Hand-over after the visit to a grounds contractor who keeps pond banks and orchard strips at holiday parks.

He wants a radio-controlled electric lawn mower, so that his people can stand on level ground while it cuts the bank. He would take most of the 5 we can build in a year, and he does his own repairs, so wearing parts should be ordinary stock items.

**Cutting:** a swath of at least 350 mm, with cutting height set by hand anywhere from 20 to 50 mm.

**Driving:** at least 0.8 m/s. It must turn round at the end of a 1.5 m wide strip without shunting. It must mow on slopes of 15 degrees and stay put there with the power off.

**Getting about:** his gates are 750 mm wide, driven straight through. Low branches and the van's shelf limit it to 350 mm high and 900 mm long. Two people lift it, so 50 kg at most. His lashing hooks need 16 mm eyes at all four corners.

**Power:** 24 V, to suit his chargers, and half an hour of mowing per charge. It is charged without taking it apart.

**Control and safety:** a standard four-channel 2.4 GHz handset. If the radio link drops, the blades must stand still within 2 seconds. Someone behind the machine must be able to stop it, and nothing may restart by itself. Blade guarding follows ISO 5395-2.

**Surroundings:** wet grass, showers, kerbs and hidden stones.

**Money:** he will pay about €4,500, so bought parts, material and outside work must stay under €2,000 each.

We are a small metalworking shop. There is no money for moulds or dies, and one man does all the machining, so keep his hours down.

## Design

**What the slope and the gate ask**

I size everything at the 50 kg limit. On 15 degrees gravity pulls with 50 × 9.81 × sin 15° = 127 N. I allow another 47 N for rolling in grass. On 290 mm wheels that is 174 × 0.145 / 2 = 12.6 N m per driven wheel. Parked, each wheel must hold 127 × 0.145 / 2 = 9.2 N m. For bumps I take three times the static wheel load. With as much as seven tenths of the weight on the drive wheels that is 3 × 50 × 9.81 × 0.7 / 2 = 515 N.

**Decisions**

1. **Two driven rear wheels, two front castors.** Steering is by speed difference. A steered front axle at 40 degrees of lock would turn about a point 465 / tan 40° = 554 mm from the centreline, and its front corner would sweep a circle of about 2.03 m. Turning about the drive axle, the castors at their furthest reach 530 + 145 = 675 mm, a circle of 1.35 m.

2. **Cutter motors under a raised nose, blades under the flat floor.** Direct drive is simplest, but a 150 W cutter motor stands 115 mm above the deck. Over the blades it would lift the floor, and the roof with it, from 289 to about 400 mm. So the floor stays at 95 mm and rises to a nose at 217 mm. Both motors stand under that nose, with their tops at 206 mm, and belts run back below the deck plate.

3. **Two small cutters.** Each has three swinging knives, which give way to stones. The circles are 197 mm across on spindles 192 mm apart sideways, which gives a 389 mm swath with 5 mm of overlap. The spindles are staggered 63 mm lengthwise. A knife's corner can reach 65 + √(33² + 9²) = 99 mm, which leaves 3 mm between the circles and 5 mm to the walls. Belts of 630 and 510 mm, both stock lengths, set the stagger. With 22 teeth driving 28, the cutters turn at 3,140 rpm and the tips run at 32 m/s.

4. **Still spindles, turning hubs.** Only 6 mm is free between deck and floor, too little for a bearing housing. The spindle has a 3 mm head there, and the toothed hub turns below on two 6201 bearings. Their outer rings turn under the belt's pull, so the aluminium seat is bored tight, to 31.967–31.983 mm. The smallest ring, 31.989 mm, may then be gripped by only 0.006 mm, which 16 degrees of warming undo. A tighter seat or retaining compound must be settled before release.

5. **Worm gearmotor plus chain.** A stock 150 W gearmotor gives 0.48 × 15 × 0.68 = 4.9 N m at 200 rpm. A 13:39 chain makes that 4.9 × 3 × 0.95 = 14 N m and 67 rpm, or 1.0 m/s. Wheel-hub motors would save the chain but strain the budget. The worm does not lock itself, so a spring-applied 0.5 N m brake holds 0.5 × 45 = 22 N m at the wheel. A lever releases it for pushing.

6. **The sprocket drives the hub, not the axle.** Four spacers carry it from the hub's flange. The 20 mm stainless axle therefore sees bending only: (515 × 76 + 507 × 11) / 782 mm³ = 57 MPa at the outer bearing, where 507 N is the chain's pull at the 30 N m peak. One flange bearing sits on the wall, the other on a bracket 63 mm inboard.

7. **A deck on two clamps and a post.** Slotted hangers slide on M8 bolts in the side walls, and a 20 mm post slides in a bush under the nose. The slot ends limit travel to 40 mm, so the knives run from 55 down to 15 mm. A lever linkage would adjust faster but adds pivots and machining.

8. **Metal guard first, rubber second.** The 4 mm deck walls and a strip under the nose reach 5 mm below the knives all round; ISO 5395-2 asks 3. The rubber hangs only 5 mm lower, too short to fold into the knives.

9. **Lead batteries.** Two 12 V, 12 Ah blocks weigh 7 kg. Lithium would save several kilograms, but with 12 Ah blocks 50 kg allows lead, and the cost aim decides for it. Larger blocks may overturn that by their weight. Foam at both ends takes up the 2 mm by which such batteries vary.

10. **A welded steel body.** 2 mm S235 forms shell, floor and tail, with 3 mm for the front plate and castor shelves. Aluminium would be lighter, but as drawn the mass limit does not need it. The front plate's wings and two bolted tail lugs carry the 20 mm lashing eyes.

**Stopping and wiring**

- Current runs from the batteries through a 70 A fuse, main switch and contactor to a fuse block and two dual controllers. All peaks together are 2 × 18 + 2 × 15 = 66 A.
- Stop button, tail safety edge, hatch switch and start button lie in series with the contactor's coil. A relay drops whenever a stop or the hatch opens that loop, so the start button must be pressed again. After every stop, channel 4 must also be switched off and on.
- A safety board opens the coil within 0.5 s of losing radio pulses, or at 30 degrees of tilt. Channels 1 and 2 drive, 3 runs the cutters and 4 enables.
- Battery leads are 10 mm², drive motor leads 2.5 mm². The cutter cable leaves through a gland under the nose and hangs in a loop, so the deck can drop.
- Charging goes through a socket under the tail. The port gaskets are open along part of their lower edges and the floor has two drains, which vents the batteries: 1.7 cm² high and 1.9 low, where EN 62485-2 asks 1.6.

**How five a year are made**

- Body: laser-cut S235, folded, welded and powder-coated.
- Deck plate, walls, nose and hangers: laser-cut 5052 aluminium, bent where needed, welded and coated. The spindle seats are reamed after welding.
- Hatch, port plates, motor plates, chain guards, battery tray and switch bracket: laser-cut 5052, folded where needed. Two port plates are ASA, so that the aerials behind them work.
- Sprockets: laser-cut S355 teeth, which saves machining. Cutter discs: laser-cut S235.
- Axles and spindles: turned 303 stainless. Hubs, post, bush and spacers: turned 6061 aluminium. The axles' keyways and the cutter hubs' belt grooves are milled.
- Skirts: cut flat from EPDM sheet. Safety board: our own, on FR4.
- Bought: gearmotors, cutter motors, wheels, castors, chains, belts, bearings, knives, batteries, controllers and switches.

**Order of assembly, and reaching things later**

1. Press in the studs, weld the body, grind its seams and coat it.
2. Fit post bush, tail switches, lugs and battery tray.
3. Fit bearings, axles, motor plates and gearmotors; then the wheels and chains; then the castors.
4. Build the deck on the bench, lift it into its bush and clamp it.
5. Fit electronics, batteries and, last, the main fuse; then fit the tail strip and close ports and hatch.

Four screws per side, reached with the wheel on, free the motor plate to slide and tension the chain. With the nose cover off, the cutter motors slide to tension the belts. The batteries lift out by straps once hatch and clamp are off.

**Check against the brief**

- Swath 350 mm: met, 389.
- Cutting height 20–50 mm: met, 15–55. At the lowest setting the metal walls are only 10 mm off the lawn, so it needs even ground. The deck must stand on blocks while the clamps are slack. If the blocks are forgotten it falls, so safe setting is missed: springs sized to its weight must hold it up. Their force and place have to be worked out, as the cutter motors put the deck's weight ahead of the clamps, and springs at the clamps alone could jam the post in its bush.
- Speed 0.8 m/s: met, 1.0.
- Turn in 1.5 m: met, 1.35.
- 15 degree slope: brakes met, 22 N m for 9.2. Torque is 14 N m for 12.6, but the 47 N for rolling is a guess, to be measured in wet grass; above 66 N the pinions need fewer teeth. Grip on wet grass missed: with three fifths of the weight on the drive wheels, holding needs a friction of tan 15° / 0.6 = 0.45, and more when facing downhill. Wet grass may not give that, so the drive wheels need bolt-on spike rings. How deep these must bite and how they are fastened beside the tyres has to be worked out, and proved by a pull test on wet turf, uphill, downhill and across the slope, where the free castors hold nothing sideways; they will mark the lawn.
- Gate 750 mm: met at 654 driving straight. Castors swinging round reach 800, so it must be lined up first.
- Height 350 and length 900 mm: met as drawn, 309 and 755 with the castors leading. For larger batteries the body may grow only within these limits, and with the castors left where they are, or the turning circle grows too.
- Mass 50 kg: estimated at 40 to 45 as drawn. Larger batteries with their room in the body, spike rings, lift switches and deck springs come on top and may take it past 50, so it is to be weighed with them. If it is too heavy, lithium batteries must replace the lead ones; whether they bear the 66 A peaks and suit his chargers is to be checked first.
- Lashing eyes 16 mm: met, 20.
- 24 V and charging in place: met, by two 12 V blocks in series and the socket under the tail. Whether his chargers suit sealed lead blocks of the final size and the 5 A socket is still to be asked.
- Half an hour: 7.3 Ah / 13.5 A = 0.54 h on the level, to be tested. Climbing banks and ageing batteries will use up that margin, so on his banks it is missed. Larger batteries are needed, sized from the current measured on a 15 degree slope; they add mass and need larger vents, as the present ones only suffice for 12 Ah, and a larger tray, for which the body must make room.
- Blades still in 2 s: 0.5 + 1 = 1.5 s from the last radio pulse, to be tested. The receiver must be set to end its pulses, not hold them, within 0.5 s of losing the link.
- Stop from behind, no self-restart: met by the circuit.
- Four-channel handset: met.
- ISO 5395-2: wall depth met, the rest to be tested. Stopping the knives when the mower is lifted is missed: there is no lift sensor, and only tilt is watched. Lift switches front and rear must open the stop loop so early that the knives, which take 1 s to brake, stand still before hands can reach them, yet bumps must not trip them; their mounting has to be worked out, as wheels and castors are fixed rigidly to the body.
- Showers, kerbs and stones: to be tested. The deck's metal clears 50 mm at most, so he must say whether higher kerbs have to be crossed; those would need ramps.
- Stock wearing parts: met for tyres, chains, belts, bearings and knives; missed for wheel sprockets, toothed cutter hubs and skirts, which are ours. To ask him: will a spare set with each mower do?
- Five a year without moulds or dies: met.
- One man's machining: hours not shown. They must be added up for the turned and milled parts, and any excess sent out and costed.
- €2,000: not costed. Lead batteries, brushed motors, stock gearmotors and laser-cut sprockets serve it. Spike rings, lift switches, deck springs and larger batteries add to the bill and must be costed with the rest.

The model that follows has none of these changes yet. Spike rings, lift switches, deck springs, firmer bearing seats and larger batteries with their vents, tray and room in the body must be in it before it is released; the spare sets can wait for his answer.

design.py (build123d, millimetres) builds the pieces and their assembly, and ends with product, the parts list, where each made piece names the folder of its shop programs. Its other words: bodies: what moves as one, the first standing still; joins: how the copies of a body hold; joints: a tree, each at 0 in the pose drawn; stops: copies that meet at the end of a range; couples: gears, screws, belts and cables; rolls: how it runs on the floor; cables: drawn only; order: each copy with the way it comes from, and how far; show: about six seconds of the product at work; along: threaded on before the wire is fixed; yearly: how many are made in a year; spec: the ratings, loads, sizes and flows of such a product; drives: what moves each axis; tools: tool points with their payload; tolerances: datums, sizes and fits that matter, by piece. Part 1 of 4:

FILE: design.py
"""Radio-controlled lawn mower: welded steel body, two chain-driven rear wheels, two castors, a belt-driven twin cutter deck.

x runs to the mower's right, y forward from the drive axle, z up from the lawn.
"""
from math import acos, asin, atan2, cos, degrees, hypot, pi, radians, sin, sqrt, tan

from build123d import *


SIDES = (-1, 1)  # left, right
PITCH = {3: 0.5, 4: 0.7, 5: 0.8, 6: 1.0, 8: 1.25, 10: 1.5, 12: 1.75}
CLEAR = {3: 3.4, 4: 4.5, 5: 5.5, 6: 6.6, 8: 9, 10: 11}
SINK = {6: 13.44}  # ISO 10642 head
WASHER = {6: (6.4, 12, 1.6), 8: (8.4, 16, 1.6), 10: (10.5, 20, 2)}  # ISO 7089
HEXAGON = {4: (7, 2.8, 3.2, 5), 6: (10, 4, 5.2, 7), 8: (13, 5.3, 6.8, 9.2), 10: (16, 6.4, 8.4, 11.4), 12: (18, 7.5, 10.8, 14.4)}  # across flats, head, nut, lock nut
CLINCH = {4: (5.4, 7.9, 2), 6: (8.7, 11, 4)}  # clinch nuts: shank, body, height
LEAD_IN = 0.5
EDGE_BREAK = 0.3  # milled on the open edges of hatch, front plate, deck plate and deck walls, which are drawn square

# ---- Body
HALF_W = 180
TOP_Z, FLOOR_Z, NOSE_Z = 289, 95, 217
NOSE_Y = 527
SKIN_T, TAIL_T, PLATE_T = 2, 2, 3
BEND_R = 4
TAIL_Y = -119
TAIL = [(-75, TOP_Z), (TAIL_Y, 229), (TAIL_Y, 118)]
BELLY = [(TAIL_Y + TAIL_T, 119), (-50, FLOOR_Z), (265, FLOOR_Z), (360, NOSE_Z), (NOSE_Y, NOSE_Z)]
ROOF = [(HALF_W, FLOOR_Z), (HALF_W, TOP_Z), (-HALF_W, TOP_Z), (-HALF_W, FLOOR_Z)]
FLOOR_TOP, NOSE_TOP, WALL_X = FLOOR_Z + SKIN_T, NOSE_Z + SKIN_T, HALF_W - SKIN_T
WING_X, WING_TIP_Z, LIP_Z = 310, 237, 213
EYE_D, WING_EYE = 20, (220, 250)
SHELF_Z = 221
SHELF = [(HALF_W, 305), (217, 305), (327, 411), (327, NOSE_Y), (HALF_W, NOSE_Y)]
GUSSET_Y, GUSSET_TOP = 402, 287
DRAIN_D, DRAINS = 8, [(-60, -32), (60, -32)]  # they also let air in

# ---- Hatch, ports, lugs, tail strip
HATCH_Y, HATCH_STUDS = 174, (280, 416)
HATCH_T, HATCH_RIM, EAR_R = 2, 15, 20
OPENING, OPENING_R = (250, 386), 10
HATCH_FOAM, HATCH_GAP, HATCH_SEAL_W = 3.2, 2, 6  # as cut, as squeezed down to the stop washers, wide
HATCH_STOP = (6.6, 22, HATCH_GAP)  # ISO 7094 M6
RIB, RIB_T, RIB_INSET = 15, 2, 5  # angles that keep the hatch from bowing off its seal
RIB_L = {"Long": OPENING[1] - 2 * RIB_INSET, "Short": OPENING[0] - 2 * (RIB_INSET + RIB + 2)}
PORT, PORT_T, PORT_PITCH, PORT_THREAD = (82, 52), 1.5, 104, 3
PORT_SCREWS = [(x, y) for y in (-20, 20) for x in (-35, 0, 35)]
PORT_WINDOW = (58, 28)
PORT_RUBBER, PORT_GAP = 1.5, 1.2  # as cut, as squeezed
# Each gasket is open along part of its lower edge, where rain can't enter. Charging needs 1.6 cm2 high and low (EN 62485-2):
# the six upper ports give 1.7, the three lower ones and the drains 1.9
PORT_VENT = (5, 29)
RADIO_PORTS = (1, 4)  # the middle plates of nose and upper tail are plastic, each with an aerial behind it
AERIAL, AERIAL_FEED = (42, 12, 0.8), 17
FRONT_PORT_Z, LOW_PORT_Z, HIGH_PORT_DROP = 253, 187, 36
LUG, LUG_T, LUG_AT = (80, 52), 5, (-87, 264)
LUG_EYE, LUG_SCREWS = (-22, 4), [(27, 10), (28, -13), (7, -13)]
STRIP, STRIP_T, STRIP_Z = (300, 20), 8, 130
STRIP_SCREWS = [43 * k for k in range(-3, 4)]
STRIP_LEAD_X, STRIP_LEAD_D, STRIP_LEAD_L = -64.5, 8, 5  # the strip is a safety edge, the stop that a foot or hand strikes from behind

# ---- Drive wheels: tyre 4.00-4 on a split rim
AXLE_Z, TYRE_X = 145, 267
TYRE_SIDE = [(50.8, 31), (61, 31), (72, 38.5), (100, 46), (117, 45), (132, 41), (139.5, 32), (143.5, 17), (AXLE_Z, 0)]  # radius, half width
TYRE_ROOM = [(51, 24), (63, 25), (76, 33.5), (100, 40), (122, 35), (132, 20), (135, 0)]
TREAD_COUNT, TREAD_DEPTH, TREAD_ROW = 48, 4.5, 20
RIM_T, RIM_FLANGE_R, RIM_HALF = 1.5, 61, 32.5
HUB_DISC_D, HUB_DISC_T = 124, 2
HUB_X, HUB_L, HUB_D = 245, 52, 40
END_PLATE_D, END_PLATE_T = 36, 4  # carries the hub bolt across the bore
HUB_FLANGE_D, HUB_FLANGE_T, WHEEL_CIRCLE = 78, 8, 62
HUB_FLANGE_Z = TYRE_X - RIM_T - HUB_FLANGE_T - HUB_X
AXLE_D, AXLE_PLAY, AXLE_COLLAR_D = 20, 0.03, 25
AXLE_X, AXLE_END_X, AXLE_THREAD, AXLE_CENTRE_D = 115, 296, 16, 5
AXLE_KEY, AXLE_KEY_X, AXLE_KEY_DEPTH = (6, 36), 274, 3.5  # DIN 6885 A
HUB_KEYWAY_TO = 12.8
FLANGE, FLANGE_HOLES, FLANGE_HOLE_D, FLANGE_T, FLANGE_H, FLANGE_SET_Z = (90, 55), 71, 10, 8, 21, 18.2  # oval flange bearing KFL004
AXLE_HOLE_D = 24
BRACKET_X, BRACKET_T = 114, 3
BRACKET = [(45, FLOOR_TOP - AXLE_Z), (60, -25), (60, 14), (25, 32)]  # about the axle

# ---- Chain drive: ISO 606 06B
CHAIN_X, CHAIN_PITCH, ROLLER_D = 202, 9.525, 6.35
SPROCKET_TEETH, PINION_TEETH = 39, 13
SPROCKET_T, SPROCKET_BORE, SPROCKET_WINDOW_D, SPROCKET_WINDOW_R = 5, 40, 26, 38
PINION_Y, PINION_Z = 142, 183
SPACER_D = 14
SPACER_L = HUB_X + HUB_FLANGE_Z - CHAIN_X - SPROCKET_T / 2
SPACER_THREAD = 17
MOTOR_PLATE, MOTOR_PLATE_T, MOTOR_PLATE_Y = (149, 136), 4, 140
# Four screws clamp each motor plate, all clear of chain and tyre, so that the chain is tensioned from outside with the wheel on.
MOTOR_PLATE_ROWS, MOTOR_PLATE_ROW_Z = {1: (-2, 48), -1: (14, 48)}, 58
MOTOR_PLATE_SCREWS = [(y, up * MOTOR_PLATE_ROW_Z) for up, row in MOTOR_PLATE_ROWS.items() for y in row]
GUARD_SCREW = (-52, MOTOR_PLATE_ROW_Z)
NUT_BAR_W, NUT_BAR_T = 14, 8
TENSION_SLOT, GEAR_WINDOW = 6, (94, 64)
GUARD_Y, GUARD_H, GUARD_DEPTH, GUARD_T, GUARD_FLANGE = (68, 195), 96, 30, 2, 18
GUARD_FOOT_Y = 120  # the chain's lower run leaves behind it
GUARD_TOP = [(GUARD_DEPTH, GUARD_H / 2), (GUARD_T, GUARD_H / 2), (GUARD_T, GUARD_H / 2 + GUARD_FLANGE)]
GUARD = [*[(x, -z) for x, z in GUARD_TOP[::-1]], *GUARD_TOP]
GEAR_SCREWS = [(y, z) for z in (-22, 22) for y in (-35, 35)]
GEAR_PILOT_D, GEAR_SHAFT_D, GEAR_L, GEAR_DEPTH, GEAR_SCREW_SEAT = 46, 14, 86, 70, 62
WORM_RISE, WORM_INSET, MOTOR_D, GEARMOTOR_END = 40, 42, 63, -165
BRAKE_D, BRAKE_L = 56, 30  # spring-applied, on the motor's rear end
GEARMOTOR_TAGS = {"motor": (GEARMOTOR_END + 14, WORM_RISE + MOTOR_D / 2 + 4), "brake": (GEARMOTOR_END - 18, WORM_RISE + BRAKE_D / 2 + 4)}
PINION_HUB, PINION_KEY, PINION_SET_X = (28, 13.5), (5, 16), 192

# ---- Castors: 180 x 50, plate 135 x 110
CASTOR_X, CASTOR_Y = 255, 465
CASTOR_PLATE, CASTOR_PLATE_T = (135, 110), 3.5
CASTOR_HOLES = [(x, y) for y in (-37.5, 37.5) for x in (-52.5, 52.5)]
CASTOR_R, CASTOR_W, TRAIL = 90, 50, 55
CASTOR_DROP, CROWN_DROP = SHELF_Z - CASTOR_R, 18
FORK_W, FORK_T = 64, 3

# ---- Deck
DECK_Z, DECK_T, DECK_EDGE_R, DECK_TRAVEL = 84, 5, 3, 40
DECK_TOP = DECK_Z + DECK_T
DECK_TIP, SHOULDER, NOTCH = (0, 540), (74, 468), (77, 388)  # the notch stands 3 further out to clear the belt
DECK_SIDE = [(138, 74), (254, 190), (254, 279), NOTCH]
DECK_RIM = [(0, DECK_SIDE[0][1]), *DECK_SIDE]
DECK_NOSE = [NOTCH, SHOULDER, (-SHOULDER[0], SHOULDER[1]), (-NOTCH[0], NOTCH[1])]
NOSE_H, WALL_T, WALL_R = 20, 4, 9
WALL_H = 34  # behind the skirts, and as a guard across the nose, metal reaches 5 below the knives all round (ISO 5395-2 asks 3)
SKIRT_H, SKIRT_T, SKIRT_SHORT, SKIRT_SCREW_DROP = 39, 3, (4, 0.5), 10
CLAMP_STRIP_H, CLAMP_STRIP_T = 14, 2
# Edge of the rim, middle along it, screws, pitch
SKIRT_ROWS = {"Back": (0, 66, 3, 52), "Rear": (1, 86, 5, 30), "Side": (2, 45, 3, 26), "Front": (3, 103, 7, 28)}
CLAMP_Y, CLAMP_Z = 231, 110
HANGER_X, HANGER_T, HANGER_SLOT = 200, 5, 8.4
HANGER_PLAY = 0.5  # room for the powder coats and for the deck to slide; the clamp nut draws the hanger onto its spacer
DECK_SPACER_D, DECK_SPACER_BORE = 35, 8  # tapped, so that it holds the clamp bolt fast in the wall
DECK_SPACER_L = HANGER_X - HANGER_PLAY - HALF_W
HANGER = [(29, 0), (29, 15), (14, 29), (14, 73)]
POST_Y, POST_D, POST_PLAY, POST_L, POST_THREAD = 501, 20, 0.1, 170, 22
BUSH_D, BUSH_DROP, BUSH_SET_DROP, BUSH_SET_THREAD = 30, 21, 13, 5
BUSH_FLANGE_D, BUSH_FLANGE_T, BUSH_CIRCLE = 50, 8, 40
BUSH_PLAY = 0.8  # in the floor's hole, with room for the powder coats of both
BUSH_SCREWS = [(BUSH_CIRCLE / 2 * cos(radians(a)), BUSH_CIRCLE / 2 * sin(radians(a))) for a in (30, 150, 270)]
CUTTER_MOTOR_X, CUTTER_MOTOR_Y, CUTTER_MOTOR_L = 33.5, 430, 115
MOTOR_PILOT_D, MOTOR_SHAFT_D = 25, 8
MOTOR_CIRCLE = 52  # the screws' heads stand outside pulley and belt
MOTOR_SCREWS = [(x * MOTOR_CIRCLE / 2, y * MOTOR_CIRCLE / 2) for x, y in ((1, 0), (0, 1), (-1, 0), (0, -1))]
BELT_SLOT = 4  # with the nose cover off, each motor slides along its belt and is clamped from below
SHIM_T, SHIM_W = 2, 68
COVER_T, COVER_GAP, COVER_PILLAR_D, COVER_PILLAR_L = 1, 1.5, 14, 17
COVER_PILLARS = [*[(s * 233, y) for s in SIDES for y in (199, 264)], (0, 110), (0, 218), (0, 370)]
NOSE_PILLARS = [(0, 408), (0, 450)]
DECK_PILLARS = COVER_PILLARS + NOSE_PILLARS
LID, LID_T, LID_AT, LID_SCREWS = (72, 52), 2, (-94, 286), [(29, -16), (29, 16)]
LID_WINDOW = (40, 36)  # the left belt is inspected through it
PLUG_AT, PLUG_SCREWS = (102, 322), [(-9, -14), (9, -14)]
CLIPS, CLIP_REACH = [(114, 346), (66, 361)], 12

# ---- Cutters: belts HTD 5M
BELT_PITCH, BELT_W, BELT_BACK, BELT_Z = 5, 9, 1.7, DECK_Z - 14
BELT_L = {-1: 630, 1: 510}
HUB_TEETH, PULLEY_TEETH, PULLEY_FLANGE_D = 28, 22, 39
HUB_R, PULLEY_R = (teeth * BELT_PITCH / 2 / pi for teeth in (HUB_TEETH, PULLEY_TEETH))
TIP_SINK, GROOVE_SINK, GROOVE_W = 0.57, 2.78, 3  # the teeth's tips and the grooves' roots, inside the pitch circle
TOOTH_TIP_R = 0.5  # ISO 13050 H5M: the tips clear the fillets at the roots of the belt's teeth
SPINDLE_X = 96  # the knives pass 5 inside the walls and 3 from each other, and their swaths overlap by 5
BELT_FREE = {s: BELT_L[s] - pi * (HUB_R + PULLEY_R) for s in SIDES}
BELT_SPAN = {s: (free + sqrt(free ** 2 - 8 * (HUB_R - PULLEY_R) ** 2)) / 4 for s, free in BELT_FREE.items()}
SPINDLE_Y = {s: CUTTER_MOTOR_Y - sqrt(BELT_SPAN[s] ** 2 - (SPINDLE_X - CUTTER_MOTOR_X) ** 2) for s in SIDES}
BELT_TURN = {s: degrees(atan2(SPINDLE_Y[s] - CUTTER_MOTOR_Y, s * (SPINDLE_X - CUTTER_MOTOR_X))) for s in SIDES}
BEARING_PLAY, BEARING_PRESS = 0.02, 0.025  # a slip fit under the still inner rings; the turning outer rings stay tight in the warm hub
BEARING_SEAT_BAND = [-0.008, 0.008]  # the tight part of N7
BEARING_BORE, BEARING_D, BEARING_W, BEARING_RING_D = 12, 32, 10, 18.4  # 6201-2RS
SPINDLE_HEAD_D, SPINDLE_HEAD_T, SPINDLE_SEAT_D, SPINDLE_PRESS = 22, 3, 18, 0.05
SPINDLE_DROP, SPINDLE_SHORT, SPINDLE_THREAD = 5.5, 0.3, 12
COLLAR_D, COLLAR_BORE, COLLAR_BOSS = 25, 12.1, (17, 1)  # the spindle screw clamps bearings, collar and deck plate against the spindle's head
SPINDLE_WASHER = (6.4, 17, 3)  # DIN 7349 M6
CUTTER_Z = DECK_Z - SPINDLE_DROP - 2 * BEARING_W
CUTTER_HUB_D, CUTTER_HUB_FOOT, CUTTER_HUB_LIP, CUTTER_HUB_LIP_D = 50, 10, 1.5, 27
CUTTER_HUB_H = 2 * BEARING_W + CUTTER_HUB_LIP
DISC_D, DISC_T, DISC_CIRCLE, DISC_THREAD = 150, 2, 41, 7.2
DISC_WINDOW_D, DISC_WINDOW_R = 32, 45
KNIFE_R, KNIFE_REACH, KNIFE_W, KNIFE_T, KNIFE_PLAY = 65, 33, 18, 1.2, 0.2

# ---- Batteries and electrics
BATTERY, BATTERY_X, BATTERY_Y = (98, 151, 95), 55.5, 61
TRAY_T, TRAY_H, TRAY_PLAY = 1.5, 20, 2  # batteries of this size vary by 2
BUFFER, BUFFER_FOAM, BUFFER_GAP = (80, 14), 8, 5.5  # foam at both ends takes that up; as cut, as squeezed
TRAY = (2 * (BATTERY_X + TRAY_PLAY + TRAY_T) + BATTERY[0], BATTERY[1] + 2 * (BUFFER_GAP + TRAY_T))
PAD, PAD_Y = (80, 28), 32
PAD_FOAM, PAD_GAP = 4, 2.5  # as cut, as squeezed
STRAP_W, STRAP_T, STRAP_BIGHT, STRAP_WINDOW = 25, 1.2, (44, 24), (58, 30)  # each battery is lifted by the bight of its strap
BATTERY_Z = FLOOR_TOP + TRAY_T + PAD_GAP
PILLAR_D, PILLAR_L, PILLAR_THREAD = 12, BATTERY[2] + 2 * PAD_GAP, 14
BATTERY_PILLARS = [(0, -36), (0, 36)]
BATTERY_CLAMP, PANEL_T = (196, 96), 3
CLAMP_TOP = FLOOR_TOP + TRAY_T + PILLAR_L + PANEL_T
PANEL, PANEL_Y = (210, 188), 244
PANEL_PILLARS = [(x, y) for y in (-84, 8) for x in (-95, 95)]
PANEL_WINDOW = (60, 64)  # air reaches each controller from below
PANEL_TOP = FLOOR_TOP + PILLAR_L + PANEL_T
BOARD, BOARD_T, STANDOFF_L, STANDOFF_D = (100, 48), 1.6, 8, 4.2
BOARD_HOLES = [(x, y) for y in (-20, 20) for x in (-46, 46)]
VH_PITCH, XH_PITCH = 3.96, 2.5  # JST VH, JST XH
# No two plugs are alike, so each lead fits only its own socket: its place, its ways, their pitch
BOARD_PLUGS = {"supply": ((-36, -18), 2, VH_PITCH), "coil": ((-25, -18), 2, XH_PITCH), "tail": ((12, -18), 6, XH_PITCH),
               "hatch": ((32, -18), 4, XH_PITCH), "radio": ((45, 0), 3, XH_PITCH)}
CONTROLLER, CONTROLLER_FOOT = (82, 84), 7
CONTROLLER_HOLES = [(x, y) for y in (-38, 38) for x in (-37, 37)]
MAIN_FUSE_L, MAIN_FUSE_STUDS = 41, 30  # MIDI fuse, ISO 8820-5
MAIN_FUSE_HOLES = [(0, -25), (0, 25)]
FOOT_T = 4
SWITCH_BRACKET, SWITCH_BRACKET_W = [(-26, 0), (0, 0), (0, 84)], 32
SWITCH_HOLES, SWITCH_Z = (-11, 11), 76
# What stands on the electronics plate: its place, its screw holes, their thread (M3 is tapped, M4 has clinch nuts)
ON_PANEL = {"Contactor": ((-52, -70), [(-27, 0), (27, 0)], 4),
            "Fuse block": ((36, -70), [(-46, 0), (46, 0)], 4),
            "Drive controller": ((-45, -2), CONTROLLER_HOLES, 3),
            "Cutter controller": ((45, -2), CONTROLLER_HOLES, 3),
            "Receiver": ((30, 72), [(-24, 0), (24, 0)], 3),
            "Switch bracket": ((98, 70), [(-16, -9), (-16, 9)], 4)}
BOARD_AT = (-53, 68)
# What is let into the slope under the tail, where it is reached from behind, away from knives and castors: its x, its thread
UNDER_TAIL = {"Start button": (-96, 22), "Stop button": (-32, 22), "Charging socket": (32, 16), "Main switch": (96, 22)}
TAIL_REACH = 30  # from the tail's lower edge
GLAND_AT, GLAND_THREAD, CUTTER_CABLE_D = (0, 381), 16, 8  # under the nose
BARREL_L, BARREL_PLAY, TAG_H = 24, 0.5, 6
ISOLATOR_D, ISOLATOR_L, ISOLATOR_NECK = 40, 30, 8  # the main switch: its contact case behind the floor, its neck in front
ISOLATOR_STUDS, ISOLATOR_STUD_D, ISOLATOR_STUD_L = 20, 6, 10


# ---------------------------------------------------------------- helpers

def legs(line, t, r):
    """The straights of a sheet whose one face follows the line and whose thickness lies to the left of it: start, end, turn that follows."""
    points = [Vector(*p) for p in line]
    ways = [(b - a).normalized() for a, b in zip(points, points[1:])]
    turns = [atan2(u.cross(v).Z, u.dot(v)) for u, v in zip(ways, ways[1:])] + [0]
    backs = [0] + [(r + t * (turn > 0)) * tan(abs(turn) / 2) for turn in turns]
    return [(points[k] + way * backs[k], points[k + 1] - way * backs[k + 1], turns[k]) for k, way in enumerate(ways)]


def folded(line, t, r, plane=Plane.XY):
    """The section of that sheet, bent with inside radius r."""
    straights = legs(line, t, r)
    left = [(b - a).normalized().rotate(Axis.Z, 90) * t for a, b, _ in straights]
    with BuildSketch(plane) as section:
        with BuildLine():
            for across in (0, 1):
                for k, (a, b, turn) in enumerate(straights):
                    Line(a + left[k] * across, b + left[k] * across)
                    if turn:
                        TangentArc(b + left[k] * across, straights[k + 1][0] + left[k + 1] * across, tangent=b - a)
            Line(straights[0][0], straights[0][0] + left[0])
            Line(straights[-1][1], straights[-1][1] + left[-1])
        make_face()
    return section.sketch


def outline(points, radii=(), plane=Plane.XY):
    """A polygon, with a radius at each corner that is given one."""
    with BuildSketch(plane) as sketch:
        with BuildLine():
            Polyline(*points, close=True)
        make_face()
        for point, r in zip(points, radii):
            if r:
                fillet(sketch.vertices().sort_by_distance(Vector(*point))[0], r)
    return sketch.sketch


def mirrored(half):
    return [*half, *[(-x, y) for x, y in half[::-1] if x]]


def turned(*profile):
    """A half section (radius, z), to be revolved about z."""
    return outline(profile, plane=Plane.XZ)


def tapped_hole(d, depth):
    """A blind thread from z = 0 downward, with the rest of its core hole and the drill's point."""
    core, drilled = (d - PITCH[d]) / 2, depth + 2 * PITCH[d]
    with BuildPart() as hole:
        revolve(turned((0, 0), (d / 2, 0), (d / 2, -depth), (core, -depth), (core, -drilled), (0, -drilled - core * tan(radians(31)))), Axis.Z)
    return hole.part


def hexagon(af, z0, z1):
    """A hexagon with both ends chamfered."""
    corner = af / 2 / cos(radians(30)) + 0.01
    drop = (corner - af / 2) * 0.8
    with BuildPart() as prism:
        with BuildSketch(Plane.XY.offset(z0)):
            RegularPolygon(af / 2, 6, major_radius=False)
        extrude(amount=z1 - z0)
        revolve(turned((0, z0), (af / 2 - 0.05, z0), (corner, z0 + drop), (corner, z1 - drop), (af / 2 - 0.05, z1), (0, z1)), Axis.Z, mode=Mode.INTERSECT)
    return prism.part


def at(origin, z=(0, 0, 1), x=None):
    """A place: where a piece's origin lies, and where its z and x point."""
    return Plane(origin, x_dir=x or ((0, 1, 0) if abs(z[0]) > 0.9 else (1, 0, 0)), z_dir=z).location


UP = (Align.CENTER, Align.CENTER, Align.MIN)
DOWN = (Align.CENTER, Align.CENTER, Align.MAX)
FLIP = Rot(180, 0, 0)
TAIL_WAY = (Vector(0, *TAIL[1]) - Vector(0, *TAIL[0])).normalized()
FRONT_PORTS = [at((k * PORT_PITCH, NOSE_Y + PLATE_T, FRONT_PORT_Z), (0, 1, 0), (-1, 0, 0)) for k in (-1, 0, 1)]
TAIL_PORTS = [*[at(Vector(k * PORT_PITCH, *TAIL[0]) + TAIL_WAY * HIGH_PORT_DROP, (0, TAIL_WAY.Z, -TAIL_WAY.Y)) for k in (-1, 0, 1)],
              *[at((k * PORT_PITCH, TAIL_Y, LOW_PORT_Z), (0, -1, 0)) for k in (-1, 0, 1)]]
STRIP_PLACE = at((0, TAIL_Y, STRIP_Z), (0, -1, 0))
TAIL_THREADS = [*[port * Pos(*p) for port in TAIL_PORTS for p in PORT_SCREWS], *[STRIP_PLACE * Pos(x, 0) for x in STRIP_SCREWS]]
SLOPE_WAY = (Vector(0, *BELLY[1]) - Vector(0, *BELLY[0])).normalized()
# What passes the floor: its place on the outer face, its thread
IN_FLOOR = {**{name: (at(Vector(x, *BELLY[0]) + SLOPE_WAY * TAIL_REACH, (0, SLOPE_WAY.Z, -SLOPE_WAY.Y)), d) for name, (x, d) in UNDER_TAIL.items()},
            "Cutter gland": (Pos(*GLAND_AT, NOSE_Z) * FLIP, GLAND_THREAD)}
STUDS = [(x * HATCH_STUDS[0] / 2, y * HATCH_STUDS[1] / 2) for y in SIDES for x in SIDES]
FLOOR_STUDS = [*[(x, BATTERY_Y + y) for x, y in BATTERY_PILLARS], *[(x, PANEL_Y + y) for x, y in PANEL_PILLARS]]
WHEEL_SCREWS = [(x * WHEEL_CIRCLE / sqrt(8), y * WHEEL_CIRCLE / sqrt(8)) for y in SIDES for x in SIDES]
DISC_SCREWS = [(x * DISC_CIRCLE / sqrt(8), y * DISC_CIRCLE / sqrt(8)) for y in SIDES for x in SIDES]
PANEL_THREADS = {name: [(x + u, y + v) for u, v in holes] for name, ((x, y), holes, _) in ON_PANEL.items()}


# ---------------------------------------------------------------- the welded body (origin: on the lawn under the middle of the axle)

def make_shell():
    """Roof and both side walls, from one sheet."""
    roof_y = TAIL[0][0] - TAIL_WAY.Z * TAIL_T
    wall_top = TOP_Z - SKIN_T - BEND_R
    with BuildPart() as shell:
        extrude(folded(ROOF, SKIN_T, BEND_R, Plane.XZ.offset(-NOSE_Y)), NOSE_Y - TAIL_Y, dir=(0, -1, 0))
        with BuildSketch(Plane.YZ):  # the walls' outline, where tail panel and floor lie on it
            add(outline([*TAIL[:2], (TAIL_Y, BELLY[0][1]), *BELLY, (NOSE_Y, TOP_Z)], [0, BEND_R + TAIL_T, 0, 0, BEND_R + SKIN_T, BEND_R + SKIN_T, BEND_R]))
            add(folded(TAIL, TAIL_T, BEND_R), mode=Mode.SUBTRACT)
            add(folded(BELLY, SKIN_T, BEND_R), mode=Mode.SUBTRACT)
            with Locations((roof_y, wall_top)):
                Rectangle(20, 20, align=(Align.MAX, Align.MIN), mode=Mode.SUBTRACT)
            with Locations((TAIL_Y, BELLY[0][1])):
                Rectangle(TAIL_T + 1, SKIN_T + 1, align=Align.MIN, mode=Mode.SUBTRACT)
            with Locations((0, AXLE_Z)):
                Circle(AXLE_HOLE_D / 2, mode=Mode.SUBTRACT)
            with Locations(*[(s * FLANGE_HOLES / 2, AXLE_Z) for s in SIDES], (CLAMP_Y, CLAMP_Z)):
                Circle(CLEAR[8] / 2, mode=Mode.SUBTRACT)
            with Locations(*[(LUG_AT[0] + y, LUG_AT[1] + z) for y, z in LUG_SCREWS]):
                Circle(CLEAR[6] / 2, mode=Mode.SUBTRACT)
            with Locations((PINION_Y, PINION_Z)):
                RectangleRounded(*GEAR_WINDOW, 6, mode=Mode.SUBTRACT)
            with Locations(*[(MOTOR_PLATE_Y + y, PINION_Z + z) for y, z in [*MOTOR_PLATE_SCREWS, GUARD_SCREW]]):
                SlotCenterToCenter(TENSION_SLOT, CLEAR[6], mode=Mode.SUBTRACT)
        extrude(amount=HALF_W + 1, both=True, mode=Mode.INTERSECT)
        with BuildSketch(Plane.XY.offset(TOP_Z)):
            with Locations((0, HATCH_Y)):
                RectangleRounded(*OPENING, OPENING_R)
                with Locations(*STUDS):
                    Circle(3)
        extrude(amount=-SKIN_T, mode=Mode.SUBTRACT)
    return shell.part


def make_floor():
    with BuildPart() as floor:
        extrude(folded(BELLY, SKIN_T, BEND_R, Plane.YZ), HALF_W, both=True)
        with BuildSketch(Plane.XY.offset(FLOOR_Z)):
            with Locations(*FLOOR_STUDS):
                Circle(3)
            with Locations(*DRAINS):
                Circle(DRAIN_D / 2)
        extrude(amount=SKIN_T, mode=Mode.SUBTRACT)
        for place, thread in IN_FLOOR.values():
            with Locations(place):
                Hole((thread + BARREL_PLAY) / 2, 2 * SKIN_T)
        with BuildSketch(Plane.XY.offset(NOSE_Z)):
            with Locations((0, POST_Y)):
                Circle((BUSH_D + BUSH_PLAY) / 2)
                with Locations(*BUSH_SCREWS):
                    Circle(CLEAR[4] / 2)
        extrude(amount=SKIN_T, mode=Mode.SUBTRACT)
    return floor.part


def make_tail_panel():
    with BuildPart() as panel:
        extrude(folded(TAIL, TAIL_T, BEND_R, Plane.YZ), HALF_W, both=True)
        fillet([e for e in panel.edges() if abs(e.length - TAIL_T) < 0.01 and e.center().Z > TOP_Z - TAIL_T], BEND_R + SKIN_T)
        with BuildSketch(*TAIL_PORTS):
            RectangleRounded(*PORT_WINDOW, 4)
        extrude(amount=-TAIL_T, mode=Mode.SUBTRACT)
        with BuildSketch(*TAIL_THREADS):
            Circle(PORT_THREAD / 2)
        extrude(amount=-TAIL_T, mode=Mode.SUBTRACT)
        with Locations(STRIP_PLACE * Pos(STRIP_LEAD_X, 0)):
            Hole(STRIP_LEAD_D / 2, 2 * TAIL_T)
    return panel.part


def make_front_plate():
    """Origin: the middle of its middle port."""
    half = [(WING_X, LIP_Z - FRONT_PORT_Z), (WING_X, WING_TIP_Z - FRONT_PORT_Z), (HALF_W - 2, TOP_Z - FRONT_PORT_Z)]
    with BuildPart() as plate:
        with BuildSketch():
            add(outline(mirrored(half), [5, 8, 10, 10, 8, 5]))
            with GridLocations(PORT_PITCH, 0, 3, 1):
                RectangleRounded(*PORT_WINDOW, 4, mode=Mode.SUBTRACT)
                with Locations(*PORT_SCREWS):
                    Circle(PORT_THREAD / 2, mode=Mode.SUBTRACT)
            with Locations(*[(s * WING_EYE[0], WING_EYE[1] - FRONT_PORT_Z) for s in SIDES]):
                Circle(EYE_D / 2, mode=Mode.SUBTRACT)
        extrude(amount=PLATE_T)
    return plate.part


def make_shelf():
    """Origin: on the castor's swivel axis."""
    with BuildPart() as shelf:
        with BuildSketch():
            add(outline([(x - CASTOR_X, y - CASTOR_Y) for x, y in SHELF], [0, 10, 15, 12]))
            with Locations(*CASTOR_HOLES):
                Circle(CLEAR[10] / 2, mode=Mode.SUBTRACT)
        extrude(amount=PLATE_T)
    return shelf.part


def make_gusset():
    """Origin: in the corner between wall and shelf."""
    foot = SHELF_Z + PLATE_T
    with BuildPart() as gusset:
        with BuildSketch():
            add(outline([(0, 0), (WING_X - HALF_W, 0), (WING_X - HALF_W, WING_TIP_Z - foot), (0, GUSSET_TOP - foot)], [0, 0, 8]))
            with Locations((WING_EYE[0] - HALF_W, WING_EYE[1] - foot)):
                Circle(EYE_D / 2, mode=Mode.SUBTRACT)
        extrude(amount=PLATE_T)
    return gusset.part


def make_bearing_bracket():
    with BuildPart() as bracket:
        with BuildSketch():
            add(outline(mirrored(BRACKET), [0, *[8] * 6]))
            Circle(AXLE_HOLE_D / 2, mode=Mode.SUBTRACT)
            with GridLocations(FLANGE_HOLES, 0, 2, 1):
                Circle(CLEAR[8] / 2, mode=Mode.SUBTRACT)
        extrude(amount=BRACKET_T)
    return bracket.part


# ---------------------------------------------------------------- covers and fittings

def make_hatch():
    with BuildPart() as hatch:
        with BuildSketch():
            Rectangle(HATCH_STUDS[0] + 2 * HATCH_RIM, HATCH_STUDS[1])
            Rectangle(HATCH_STUDS[0], HATCH_STUDS[1] + 2 * HATCH_RIM)
            with Locations(*STUDS):
                Circle(EAR_R)
                Circle(CLEAR[6] / 2, mode=Mode.SUBTRACT)
        extrude(amount=HATCH_T)
    return hatch.part


def make_hatch_gasket():
    with BuildPart() as gasket:
        with BuildSketch():
            for margin, mode in ((1 + HATCH_SEAL_W, Mode.ADD), (1, Mode.SUBTRACT)):
                RectangleRounded(OPENING[0] + 2 * margin, OPENING[1] + 2 * margin, OPENING_R + margin, mode=mode)
        extrude(amount=HATCH_FOAM)
    return gasket.part


def hatch_rib(length):
    with BuildPart() as rib:
        with BuildSketch():
            Rectangle(RIB, RIB_T, align=Align.MIN)
            Rectangle(RIB_T, RIB, align=Align.MIN)
        extrude(amount=length / 2, both=True)
    return rib.part


def make_long_hatch_rib():
    return hatch_rib(RIB_L["Long"])


def make_short_hatch_rib():
    return hatch_rib(RIB_L["Short"])


def make_port_plate():
    with BuildPart() as plate:
        with BuildSketch():
            RectangleRounded(*PORT, 3)
            with Locations(*PORT_SCREWS):
                Circle(CLEAR[PORT_THREAD] / 2, mode=Mode.SUBTRACT)
        extrude(amount=PORT_T)
    return plate.part


def make_plastic_port_plate():
    return make_port_plate()


def make_aerial():  # bought
    with BuildPart() as aerial:
        Box(*AERIAL, align=DOWN)
        add(terminal_posts("Aerial", -AERIAL[2], 3))
    return aerial.part


def make_port_gasket():
    with BuildPart() as gasket:
        with BuildSketch():
            RectangleRounded(PORT[0] - 1, PORT[1] - 1, 3)
            RectangleRounded(*PORT_WINDOW, 4, mode=Mode.SUBTRACT)
            with Locations((PORT_VENT[0], 0)):
                Rectangle(PORT_VENT[1] - PORT_VENT[0], PORT[1], align=(Align.MIN, Align.MAX), mode=Mode.SUBTRACT)
            with Locations(*PORT_SCREWS):
                Circle(CLEAR[PORT_THREAD] / 2, mode=Mode.SUBTRACT)
        extrude(amount=PORT_RUBBER)
    return gasket.part


def make_lug():
    with BuildPart() as lug:
        with BuildSketch():
            RectangleRounded(*LUG, 9)
            with Locations(LUG_EYE):
                Circle(EYE_D / 2, mode=Mode.SUBTRACT)
            with Locations(*LUG_SCREWS):
                Circle(CLEAR[6] / 2, mode=Mode.SUBTRACT)
        extrude(amount=LUG_T)
    return lug.part


def make_tail_strip():
    """Bought. Its contacts lie in the rubber, beside the bushed holes; its leads leave through a grommet on its back."""
    with BuildPart() as strip:
        with BuildSketch():
            RectangleRounded(*STRIP, 2)
            with Locations(*[(x, 0) for x in STRIP_SCREWS]):
                Circle(CLEAR[PORT_THREAD] / 2, mode=Mode.SUBTRACT)
        extrude(amount=STRIP_T)
        with Locations((STRIP_LEAD_X, 0)):
            Cylinder(STRIP_LEAD_D / 2, STRIP_LEAD_L, align=DOWN)
    return strip.part


# ---------------------------------------------------------------- wheel drives (z along the axle, outward)

def make_motor_plate():
    with BuildPart() as plate:
        with BuildSketch():
            RectangleRounded(*MOTOR_PLATE, 12)
            with Locations(*MOTOR_PLATE_SCREWS):
                Circle(CLEAR[6] / 2, mode=Mode.SUBTRACT)
            with Locations(GUARD_SCREW):
                Circle(3, mode=Mode.SUBTRACT)
            with Locations((PINION_Y - MOTOR_PLATE_Y, 0)):
                Circle(GEAR_PILOT_D / 2, mode=Mode.SUBTRACT)
                with Locations(*GEAR_SCREWS):
                    Circle(CLINCH[6][0] / 2, mode=Mode.SUBTRACT)
        extrude(amount=MOTOR_PLATE_T)
    return plate.part


def nut_bar(row):
    with BuildPart() as bar:
        with BuildSketch():
            SlotCenterPoint((sum(row) / 2, 0), (row[1], 0), NUT_BAR_W)
            with Locations(*[(y, 0) for y in row]):
                Circle(3, mode=Mode.SUBTRACT)
        extrude(amount=NUT_BAR_T)
    return bar.part


def make_nut_bar():
    return nut_bar(MOTOR_PLATE_ROWS[1])


def make_short_nut_bar():
    return nut_bar(MOTOR_PLATE_ROWS[-1])


def make_chain_guard(side=1):
    """Origin: on the motor plate's face, at the guard's rear end."""
    with BuildPart() as guard:
        extrude(folded(GUARD, GUARD_T, GUARD_T, Plane.XZ), GUARD_Y[1] - GUARD_Y[0], dir=(0, 1, 0))
        with Locations((0, 0, 3 * GUARD_T - GUARD_H / 2)):
            Box(GUARD_DEPTH, GUARD_FOOT_Y - GUARD_Y[0], GUARD_H, align=(Align.MIN, Align.MIN, Align.MAX), mode=Mode.SUBTRACT)
        with BuildSketch(Plane.YZ):
            with Locations(*[(MOTOR_PLATE_Y - GUARD_Y[0] + y, z) for y, z in [*MOTOR_PLATE_SCREWS, GUARD_SCREW]]):
                Circle(CLEAR[6] / 2)
        extrude(amount=GUARD_T, mode=Mode.SUBTRACT)
        if side < 0:
            mirror(about=Plane.YZ, mode=Mode.REPLACE)
    return guard.part


def make_left_chain_guard():
    return make_chain_guard(-1)


def make_right_chain_guard():
    return make_chain_guard(1)


def axle_profile():
    r, c = (AXLE_D - AXLE_PLAY) / 2, LEAD_IN
    collar, hub, end = HALF_W + FLANGE_H - AXLE_X, HUB_X - AXLE_X, AXLE_END_X - AXLE_X
    big = AXLE_COLLAR_D / 2
    return [(r - 2 * c, 0), (r, 2 * c), (r, collar), (big - c, collar), (big, collar + c), (big, hub - c), (big - c, hub), (r, hub), (r, end - 2 * c), (r - 2 * c, end)]


def make_axle():
    end = AXLE_END_X - AXLE_X
    with BuildPart() as axle:
        revolve(turned((0, AXLE_CENTRE_D / 2), (AXLE_CENTRE_D / 2, 0), *axle_profile(), (0, end)), Axis.Z)
        with Locations((0, 0, end)):
            add(tapped_hole(8, AXLE_THREAD), mode=Mode.SUBTRACT)
        with BuildSketch(Plane.YZ.offset(AXLE_D / 2 - AXLE_KEY_DEPTH)):
            with Locations((0, AXLE_KEY_X - AXLE_X)):
                SlotOverall(AXLE_KEY[1], AXLE_KEY[0], rotation=90)
        extrude(amount=AXLE_KEY[0], mode=Mode.SUBTRACT)
    return axle.part


def wheel_hub_profile():
    r, big, c, top = HUB_D / 2, HUB_FLANGE_D / 2, LEAD_IN, HUB_FLANGE_Z + HUB_FLANGE_T
    return [(r - c, 0), (r, c), (r, HUB_FLANGE_Z), (big - c, HUB_FLANGE_Z), (big, HUB_FLANGE_Z + c), (big, top - c), (big - c, top), (r, top), (r, HUB_L - 2 * c), (r - 2 * c, HUB_L)]


def make_wheel_hub():
    bore, c = AXLE_D / 2, LEAD_IN
    with BuildPart() as hub:
        revolve(turned((bore, c), (bore + c, 0), *wheel_hub_profile(), (bore + c, HUB_L), (bore, HUB_L - c)), Axis.Z)
        with BuildSketch():
            Rectangle(HUB_KEYWAY_TO, AXLE_KEY[0], align=(Align.MIN, Align.CENTER))
            with Locations(*WHEEL_SCREWS):
                Circle(CLEAR[6] / 2)
        extrude(amount=HUB_L, mode=Mode.SUBTRACT)
    return hub.part


def rod_profile(d, length):
    return [(d / 2 - LEAD_IN, 0), (d / 2, LEAD_IN), (d / 2, length - LEAD_IN), (d / 2 - LEAD_IN, length)]


def tapped_rod(d, length, depth):
    """A round spacer with a blind M6 thread in each end."""
    with BuildPart() as rod:
        revolve(turned((0, 0), *rod_profile(d, length), (0, length)), Axis.Z)
        with Locations(Pos(0, 0, length), FLIP):
            add(tapped_hole(6, depth), mode=Mode.SUBTRACT)
    return rod.part


def make_sprocket_spacer():
    return tapped_rod(SPACER_D, SPACER_L, SPACER_THREAD)


def pitch_radius(teeth):
    return CHAIN_PITCH / 2 / sin(pi / teeth)


def chain_wheel(teeth):
    """Roller seats with straight flanks; a seat lies on +x."""
    r, seat, flank = pitch_radius(teeth), ROLLER_D / 2 + 0.1, radians(22 + 45 / teeth)
    foot = (r - seat * sin(flank), seat * cos(flank))
    tip = (foot[0] + 3.3 * cos(flank), foot[1] + 3.3 * sin(flank))
    with BuildSketch() as wheel:
        with BuildLine():
            for k in range(teeth):
                turn = lambda x, y, more=0: Vector(x, y).rotate(Axis.Z, (k + more) * 360 / teeth)
                ThreePointArc(turn(foot[0], -foot[1]), turn(r - seat, 0), turn(*foot))
                Polyline(turn(*foot), turn(*tip), turn(tip[0], -tip[1], 1), turn(foot[0], -foot[1], 1))
        make_face()
    return wheel.sketch


def make_sprocket():
    with BuildPart() as sprocket:
        extrude(chain_wheel(SPROCKET_TEETH), SPROCKET_T)
        Hole(SPROCKET_BORE / 2)
        with PolarLocations(SPROCKET_WINDOW_R, 4):
            Hole(SPROCKET_WINDOW_D / 2)
        with Locations(*[Pos(*p) * FLIP for p in WHEEL_SCREWS]):
            CounterSinkHole(CLEAR[6] / 2, SINK[6] / 2, counter_sink_angle=90)
    return sprocket.part


def flat_ring(bore, outside, t):
    with BuildPart() as ring:
        Cylinder(outside / 2, t, align=UP)
        Hole(bore / 2)
    return ring.part


def make_end_plate():
    return flat_ring(CLEAR[8], END_PLATE_D, END_PLATE_T)


def make_hub_disc():
    return flat_ring(CLEAR[8], HUB_DISC_D, HUB_DISC_T)


def make_drive_tyre():
    """Bought. Two rows of chevron blocks, and shoulder blocks that run down the sidewalls."""
    side, room = TYRE_SIDE, TYRE_ROOM
    root = AXLE_Z - TREAD_DEPTH
    step, per_sector = 360 / TREAD_COUNT, 2
    with BuildPart() as sector:
        with BuildSketch(Plane.XZ):
            with BuildLine():
                Polyline(room[1], (side[0][0], room[0][1]), side[0], side[1])
                ThreePointArc(*side[1:4])
                ThreePointArc(*side[3:6])
                RadiusArc(side[5], side[6], 10)
                ThreePointArc(*side[6:9])
                Line(side[8], room[6])
                ThreePointArc(*room[4:7])
                RadiusArc(room[3], room[4], 60)
                ThreePointArc(*room[1:4])
            make_face()
            for across, width, sink in ((0, 3, 0), (TREAD_ROW, 3.5, 1.7)):
                with Locations((root - sink, across)):
                    Rectangle(10, width, align=(Align.MIN, Align.CENTER), mode=Mode.SUBTRACT)
            with Locations((104, 45.6)):
                Circle(1.4)  # the rib round the sidewall
            mirror(about=Plane.XZ)
        revolve(axis=Axis.Z, revolution_arc=per_sector * step)
        grooves = []
        for s in SIDES:
            chevron = [(y + d, s * z) for d, row in ((-2.2, 1), (2.2, -1)) for y, z in [(2.5, 0.5), (-2.5, TREAD_ROW / 2), (2.5, TREAD_ROW - 0.5)][::row]]
            cross = extrude(outline(chevron, plane=Plane.YZ.offset(root - 0.6)), 8, dir=(1, 0, 0), mode=Mode.PRIVATE)
            slot = [(root - 2, TREAD_ROW), (root - 5, 30), (root - 12, 37.5), (117, 42.5), (107, 46.5), (107, 50), (AXLE_Z + 2, 50), (AXLE_Z + 2, TREAD_ROW)]
            shoulder = extrude(outline([(r, s * z) for r, z in slot], plane=Plane.XZ), 3.4, both=True, mode=Mode.PRIVATE)
            for k in range(per_sector + 1):
                grooves += [cross.rotate(Axis.Z, (k + 0.5 * (s > 0)) * step), shoulder.rotate(Axis.Z, (k + 0.5 * (s < 0)) * step)]
        add(grooves, mode=Mode.SUBTRACT)
    ends = [Vector(0, 1, 0).rotate(Axis.Z, turn) for turn in (0, per_sector * step)]
    skin = [face for face in sector.faces() if not any(all(abs(Vector(v).dot(end)) < 1e-4 for v in face.vertices()) for end in ends)]
    shells = Face.sew_faces([face.rotate(Axis.Z, k * step) for k in range(0, TREAD_COUNT, per_sector) for face in skin])
    return Solid(Shell(shells[0])).clean()


def make_inner_tube():  # bought; its valve is drawn solid
    room = [(r - 0.4 * (r > 110), z - 0.6 * (z > 0)) for r, z in TYRE_ROOM]
    with BuildPart() as tube:
        with BuildSketch(Plane.XZ) as section:
            with BuildLine():
                Polyline((room[0][0], 0), room[0], room[1])
                ThreePointArc(*room[1:4])
                RadiusArc(room[3], room[4], 60)
                ThreePointArc(*room[4:7])
                mirror(about=Plane.XZ)
            make_face()
            offset(amount=-1.2, mode=Mode.SUBTRACT)
        revolve(axis=Axis.Z)
        foot, side = room[0][0] + 0.5, RIM_HALF / 2
        with BuildLine() as stem:  # the bent valve faces the hub disc
            FilletPolyline((foot, 0, side), (foot - 14, 0, side), (foot - 14, 0, RIM_HALF), radius=6)
        with BuildSketch(Plane.YZ.offset(foot)):
            with Locations((0, side)):
                Circle(3.8)
        sweep(path=stem.line)
    return tube.part


def make_drive_rim():  # bought
    # Two pressed halves back to back, which the four rim screws hold together, drawn as one piece
    seat, t = TYRE_SIDE[0][0], RIM_T
    with BuildPart() as rim:
        revolve(outline([(HUB_D / 2 + 0.1, 0), (seat, 0), (seat, RIM_HALF - t), (RIM_FLANGE_R, RIM_HALF - t), (RIM_FLANGE_R, RIM_HALF), (seat - t, RIM_HALF), (seat - t, t), (HUB_D / 2 + 0.1, t)],
                        [0, 4, 0, 0, 0, 1.5, 2.5], Plane.XZ), Axis.Z)
        mirror(about=Plane.XY)
        with Locations(*WHEEL_SCREWS):
            Hole(CLEAR[6] / 2)
        with BuildSketch(Plane.YZ):
            with Locations((0, RIM_HALF / 2)):
                Circle(4)
        extrude(amount=seat + 1, mode=Mode.SUBTRACT)
    return rim.part


def make_flange_bearing():
    """Bought: housing with its outer ring and seals."""
    big, small, end = FLANGE[1] / 2, (FLANGE[0] - FLANGE_HOLES) / 2, FLANGE_HOLES / 2
    lean = (big - small) / end
    rise = sqrt(1 - lean ** 2)
    with BuildPart() as housing:
        with BuildSketch():
            add(outline(mirrored([(big * lean, -big * rise), (end + small * lean, -small * rise), (end + small * lean, small * rise), (big * lean, big * rise)])))
            Circle(big)
            with GridLocations(FLANGE_HOLES, 0, 2, 1):
                Circle(small)
                Circle(FLANGE_HOLE_D / 2, mode=Mode.SUBTRACT)
        extrude(amount=FLANGE_T)
        revolve(turned((0, FLANGE_T), (26, FLANGE_T), (24.5, 15), (21, 15), (21, 14), (0, 14)), Axis.Z)
        Hole(14.05)
    return housing.part


def make_flange_bearing_ring():  # bought; one of its two set screws is drawn
    with BuildPart() as ring:
        revolve(turned((AXLE_D / 2, 1), (14, 1), (14, FLANGE_H), (AXLE_D / 2, FLANGE_H)), Axis.Z)
        with BuildSketch(Plane.XZ):
            with Locations((0, FLANGE_SET_Z)):
                Circle(2.5)
        extrude(amount=-15, mode=Mode.SUBTRACT)
    return ring.part

def make_gearmotor(side=1):  # bought
    """Origin: on the output axis, in the face of its feet."""
    with BuildPart() as case:
        with BuildSketch(Plane.XY.offset(-GEAR_DEPTH)):
            with Locations((0, 11)):
                RectangleRounded(GEAR_L, 92, 8)
        extrude(amount=GEAR_DEPTH - 14)
        with BuildSketch():
            with Locations(*GEAR_SCREWS):
                Circle(7)
        extrude(amount=-14)
        with Locations((0, 0, -14)):
            Cylinder(GEAR_PILOT_D / 2 - 0.15, 17, align=UP)
        with Locations(at((-GEAR_L / 2, WORM_RISE, -WORM_INSET), (-1, 0, 0))):
            for d, length in ((46, 8), (MOTOR_D - 8, -GEAR_L / 2 - GEARMOTOR_END)):
                Cylinder(d / 2, length, align=UP)
            with Locations((0, 0, 6)):
                Cylinder(MOTOR_D / 2, -GEAR_L / 2 - 12 - GEARMOTOR_END, align=UP)
        with Locations(at((GEARMOTOR_END, WORM_RISE, -WORM_INSET), (-1, 0, 0))):
            Cylinder(BRAKE_D / 2, BRAKE_L, align=UP)
        with Locations((GEARMOTOR_END - BRAKE_L, WORM_RISE, -WORM_INSET)):
            Box(3, 36, 8, align=(Align.MAX, Align.MIN, Align.CENTER))  # the brake's release lever, for pushing the mower by hand
        with Locations(*[(x, y, -WORM_INSET + z) for x, y in GEARMOTOR_TAGS.values() for z in (-6, 6)]):
            Box(6.3, 8, 3, align=(Align.CENTER, Align.MAX, Align.CENTER))  # two terminals each for motor and brake
        with Locations(*[Pos(*p, -GEAR_DEPTH) * FLIP for p in GEAR_SCREWS]):
            CounterBoreHole(CLEAR[6] / 2, 5.5, GEAR_DEPTH - GEAR_SCREW_SEAT, GEAR_DEPTH)
        with Locations((0, 0, -55)):
            Cylinder(GEAR_SHAFT_D / 2 + 0.03, 60, align=UP, mode=Mode.SUBTRACT)
        if side < 0:
            mirror(about=Plane.XY, mode=Mode.REPLACE)
    return case.part


def make_gearmotor_shaft():  # bought
    with BuildPart() as shaft:
        with Locations((0, 0, -54.9)):
            Cylinder(GEAR_SHAFT_D / 2, 81, align=UP)
        chamfer(shaft.edges().sort_by(Axis.Z)[-1], LEAD_IN)
        with BuildSketch(Plane.YZ.offset(GEAR_SHAFT_D / 2 - 3)):
            with Locations((0, PINION_SET_X + 3 - HALF_W)):
                SlotOverall(PINION_KEY[1], PINION_KEY[0], rotation=90)
        extrude(amount=PINION_KEY[0], mode=Mode.SUBTRACT)
    return shaft.part


def make_pinion():  # bought
    with BuildPart() as pinion:
        extrude(chain_wheel(PINION_TEETH), SPROCKET_T / 2, both=True)
        with Locations((0, 0, -SPROCKET_T / 2)):
            Cylinder(PINION_HUB[0] / 2, PINION_HUB[1], align=DOWN)
        Hole(GEAR_SHAFT_D / 2 + 0.01)
        Box(GEAR_SHAFT_D / 2 + 2.3, PINION_KEY[0], 40, align=(Align.MIN, Align.CENTER, Align.CENTER), mode=Mode.SUBTRACT)
        with BuildSketch(Plane.YZ):
            with Locations((0, PINION_SET_X - CHAIN_X)):
                Circle(2.5)
        extrude(amount=PINION_HUB[0], mode=Mode.SUBTRACT)
    return pinion.part


def make_key(width, length):
    with BuildPart() as key:
        with BuildSketch():
            SlotOverall(length, width)
        extrude(amount=width)
    return key.part


CHAIN_RISE = atan2(PINION_Z - AXLE_Z, PINION_Y)
CHAIN_CENTRES = hypot(PINION_Z - AXLE_Z, PINION_Y)
CHAIN_OPEN = acos((pitch_radius(SPROCKET_TEETH) - pitch_radius(PINION_TEETH)) / CHAIN_CENTRES)
CHAIN_LINKS = 58


def chain_rollers():
    """The rollers' centres, from the sprocket's rearmost seat on; the pinion lies on +x."""
    big, small = pitch_radius(SPROCKET_TEETH), pitch_radius(PINION_TEETH)
    on_big, on_small = (pi - CHAIN_OPEN) / (2 * pi) * SPROCKET_TEETH, CHAIN_OPEN / (2 * pi) * PINION_TEETH
    span = CHAIN_LINKS / 2 - on_big - on_small
    round_ = lambda centre, r, a: Vector(centre + r * cos(a), r * sin(a))
    start, end = round_(0, big, CHAIN_OPEN), round_(CHAIN_CENTRES, small, CHAIN_OPEN)
    upper = [round_(0, big, pi - k * 2 * pi / SPROCKET_TEETH) if k <= on_big else
             start + (end - start) * ((k - on_big) / span) if k <= on_big + span else
             round_(CHAIN_CENTRES, small, (CHAIN_LINKS / 2 - k) * 2 * pi / PINION_TEETH) for k in range(CHAIN_LINKS // 2 + 1)]
    return upper + [Vector(p.X, -p.Y) for p in upper[-2:0:-1]]


def make_chain():
    rollers = chain_rollers()
    with BuildPart() as chain:
        for first, inside in ((0, 2.9), (1, 4.1)):  # inner and outer plates
            with BuildSketch(Plane.XY.offset(inside), Plane.XY.offset(-inside - 1.2)):
                for a, b in zip(rollers[first::2], (rollers + rollers[:1])[first + 1::2]):
                    SlotCenterPoint((a + b) / 2, b, 8.2 - 0.4 * first)
            extrude(amount=1.2)
        for d, half in ((ROLLER_D, 2.9), (3.3, 6.2)):  # rollers and pins
            with BuildSketch(Plane.XY.offset(-half)):
                with Locations(*rollers):
                    Circle(d / 2)
            extrude(amount=2 * half)
    return chain.part


# ---------------------------------------------------------------- castors, bought (origin: on the swivel axis, in the mounting face)

def make_castor_plate():
    under = -CROWN_DROP - FORK_T - 0.1
    with BuildPart() as plate:
        with BuildSketch():
            RectangleRounded(*CASTOR_PLATE, 12)
            with Locations(*CASTOR_HOLES):
                Circle(CLEAR[10] / 2, mode=Mode.SUBTRACT)
        extrude(amount=-CASTOR_PLATE_T)
        revolve(turned((0, -1), (44, -1), (44, -7), (38, -9), (38, 0.1 - CROWN_DROP), (10, 0.1 - CROWN_DROP), (10, under), (27, under), (24, under - 4), (0, under - 4)), Axis.Z)  # both ball races and the king pin
    return plate.part


def make_castor_seal():
    with BuildPart() as seal:
        revolve(outline([(38, -9), (45, -9), (45, 0.3 - CROWN_DROP), (38, 0.3 - CROWN_DROP)], [0, 1.5, 2.5], Plane.XZ), Axis.Z)
    return seal.part


def make_castor_fork():
    top, foot = -CROWN_DROP, -CASTOR_DROP - 17
    flank = [(55, top + 1), (55, top - 5), (32, top - 20), (-TRAIL + 18, foot + 8), (-TRAIL + 8, foot), (-TRAIL - 19, foot), (-52, top + 1)]
    with BuildPart() as fork:
        for wall, mode in ((0, Mode.ADD), (FORK_T, Mode.SUBTRACT)):
            with BuildPart(mode=mode):
                for z, y, r in ((top - wall, 0, 50), (top - 55, -12, 45), (foot - 2 - wall, -26, 27)):  # the pressed bulge under the ball race
                    with BuildSketch(Plane.XY.offset(z)):
                        with Locations((0, y)):
                            Circle(r - wall)
                loft()
                with Locations((0, -10, top - wall)):
                    Box(FORK_W - 2 * wall, 80 + wall, top - foot + 1, align=(Align.CENTER, Align.MAX, Align.MAX))
        extrude(outline(flank, [0, 0, 30, 8, 8, 8], Plane.YZ), 60, both=True, mode=Mode.INTERSECT)
        with Locations((0, 0, top)):
            Hole(10.05, 2 * FORK_T)
        with BuildSketch(Plane.YZ):
            with Locations((-TRAIL, -CASTOR_DROP)):
                Circle(6.1)
        extrude(amount=FORK_W, both=True, mode=Mode.SUBTRACT)
    return fork.part


def make_castor_tyre():
    r, w = CASTOR_R, CASTOR_W / 2
    with BuildPart() as tyre:
        with BuildSketch(Plane.XZ):
            with Locations((r - w, 0)):
                Circle(w)
                with PolarLocations(w, 8, -63, 144):
                    Circle(0.9, mode=Mode.SUBTRACT)  # the ribbed tread
            with Locations((47, 0)):
                Rectangle(12, 34, align=(Align.MIN, Align.CENTER))
                Rectangle(10, 60, align=(Align.MAX, Align.CENTER), mode=Mode.SUBTRACT)
            with Locations((r - w, 0)):
                Circle(w - 8, mode=Mode.SUBTRACT)
        revolve(axis=Axis.Z)
    return tyre.part


def make_castor_rim():
    hub = FORK_W / 2 - FORK_T - 0.3
    half = [(10.05, hub), (16, hub), (16, 2), (44, 2), (44, 18), (46, 21), (51, 21), (52, 19), (51, 17), (47, 17)]
    with BuildPart() as rim:
        revolve(turned(*half, *[(r, -z) for r, z in half[::-1]]), Axis.Z)
        with BuildSketch():
            with PolarLocations(30, 8, 22.5):
                Rectangle(29, 2.5)
        extrude(amount=13, both=True)
    return rim.part


def make_castor_valve():
    with BuildPart() as valve:
        with BuildLine() as stem:
            FilletPolyline((43.9, 0, 9), (34, 0, 9), (30, 0, 25), radius=5)
        with BuildSketch(Plane.YZ.offset(43.9)):
            with Locations((0, 9)):
                Circle(2.7)
        sweep(path=stem.line)
    return valve.part


def make_castor_tube():
    with BuildPart() as tube:
        Cylinder(10, FORK_W - 2 * FORK_T)
        Hole(6.1)
    return tube.part


# ---------------------------------------------------------------- deck (origin of its plates and walls: under the middle of the axle)

def skirt_row(name):
    """The middle of a row of skirt screws on the right wall: z points out of the wall, x along it."""
    edge, middle, _, _ = SKIRT_ROWS[name]
    a, b = (Vector(*p) for p in DECK_RIM[edge:edge + 2])
    way = (b - a).normalized()
    return at(a + way * middle, (way.Y, -way.X, 0), tuple(way))


def row_offsets(name):
    _, _, count, pitch = SKIRT_ROWS[name]
    return [(k - (count - 1) / 2) * pitch for k in range(count)]


SKIRT_THREADS = [skirt_row(name) * Pos(u, 0) for name in SKIRT_ROWS for u in row_offsets(name)]
FRONT_WAY = (Vector(*NOTCH) - Vector(*DECK_SIDE[2])).normalized()
SKIRT = [tuple(Vector(*NOTCH) - FRONT_WAY * SKIRT_SHORT[0])[:2], *DECK_SIDE[2::-1], (SKIRT_SHORT[1], DECK_SIDE[0][1])]
DECK_THREADS = [*[(PLUG_AT[0] + x, PLUG_AT[1] + y) for x, y in PLUG_SCREWS], *CLIPS, *[(LID_AT[0] + x, LID_AT[1] + y) for x, y in LID_SCREWS]]
DECK_MOTOR_SCREWS = [(s * CUTTER_MOTOR_X + x, CUTTER_MOTOR_Y + y) for s in SIDES for x, y in MOTOR_SCREWS]
SPINDLES = [(s * SPINDLE_X, SPINDLE_Y[s]) for s in SIDES]


def motor_slots():
    """For the pilot and the four screws of both cutter motors, about the point between the motors."""
    with BuildSketch() as slots:
        for s in SIDES:
            with Locations((s * CUTTER_MOTOR_X, 0)):
                SlotCenterToCenter(BELT_SLOT, MOTOR_PILOT_D + 0.5, rotation=BELT_TURN[s])
                with Locations(*MOTOR_SCREWS):
                    SlotCenterToCenter(BELT_SLOT, CLEAR[5], rotation=BELT_TURN[s])
    return slots.sketch
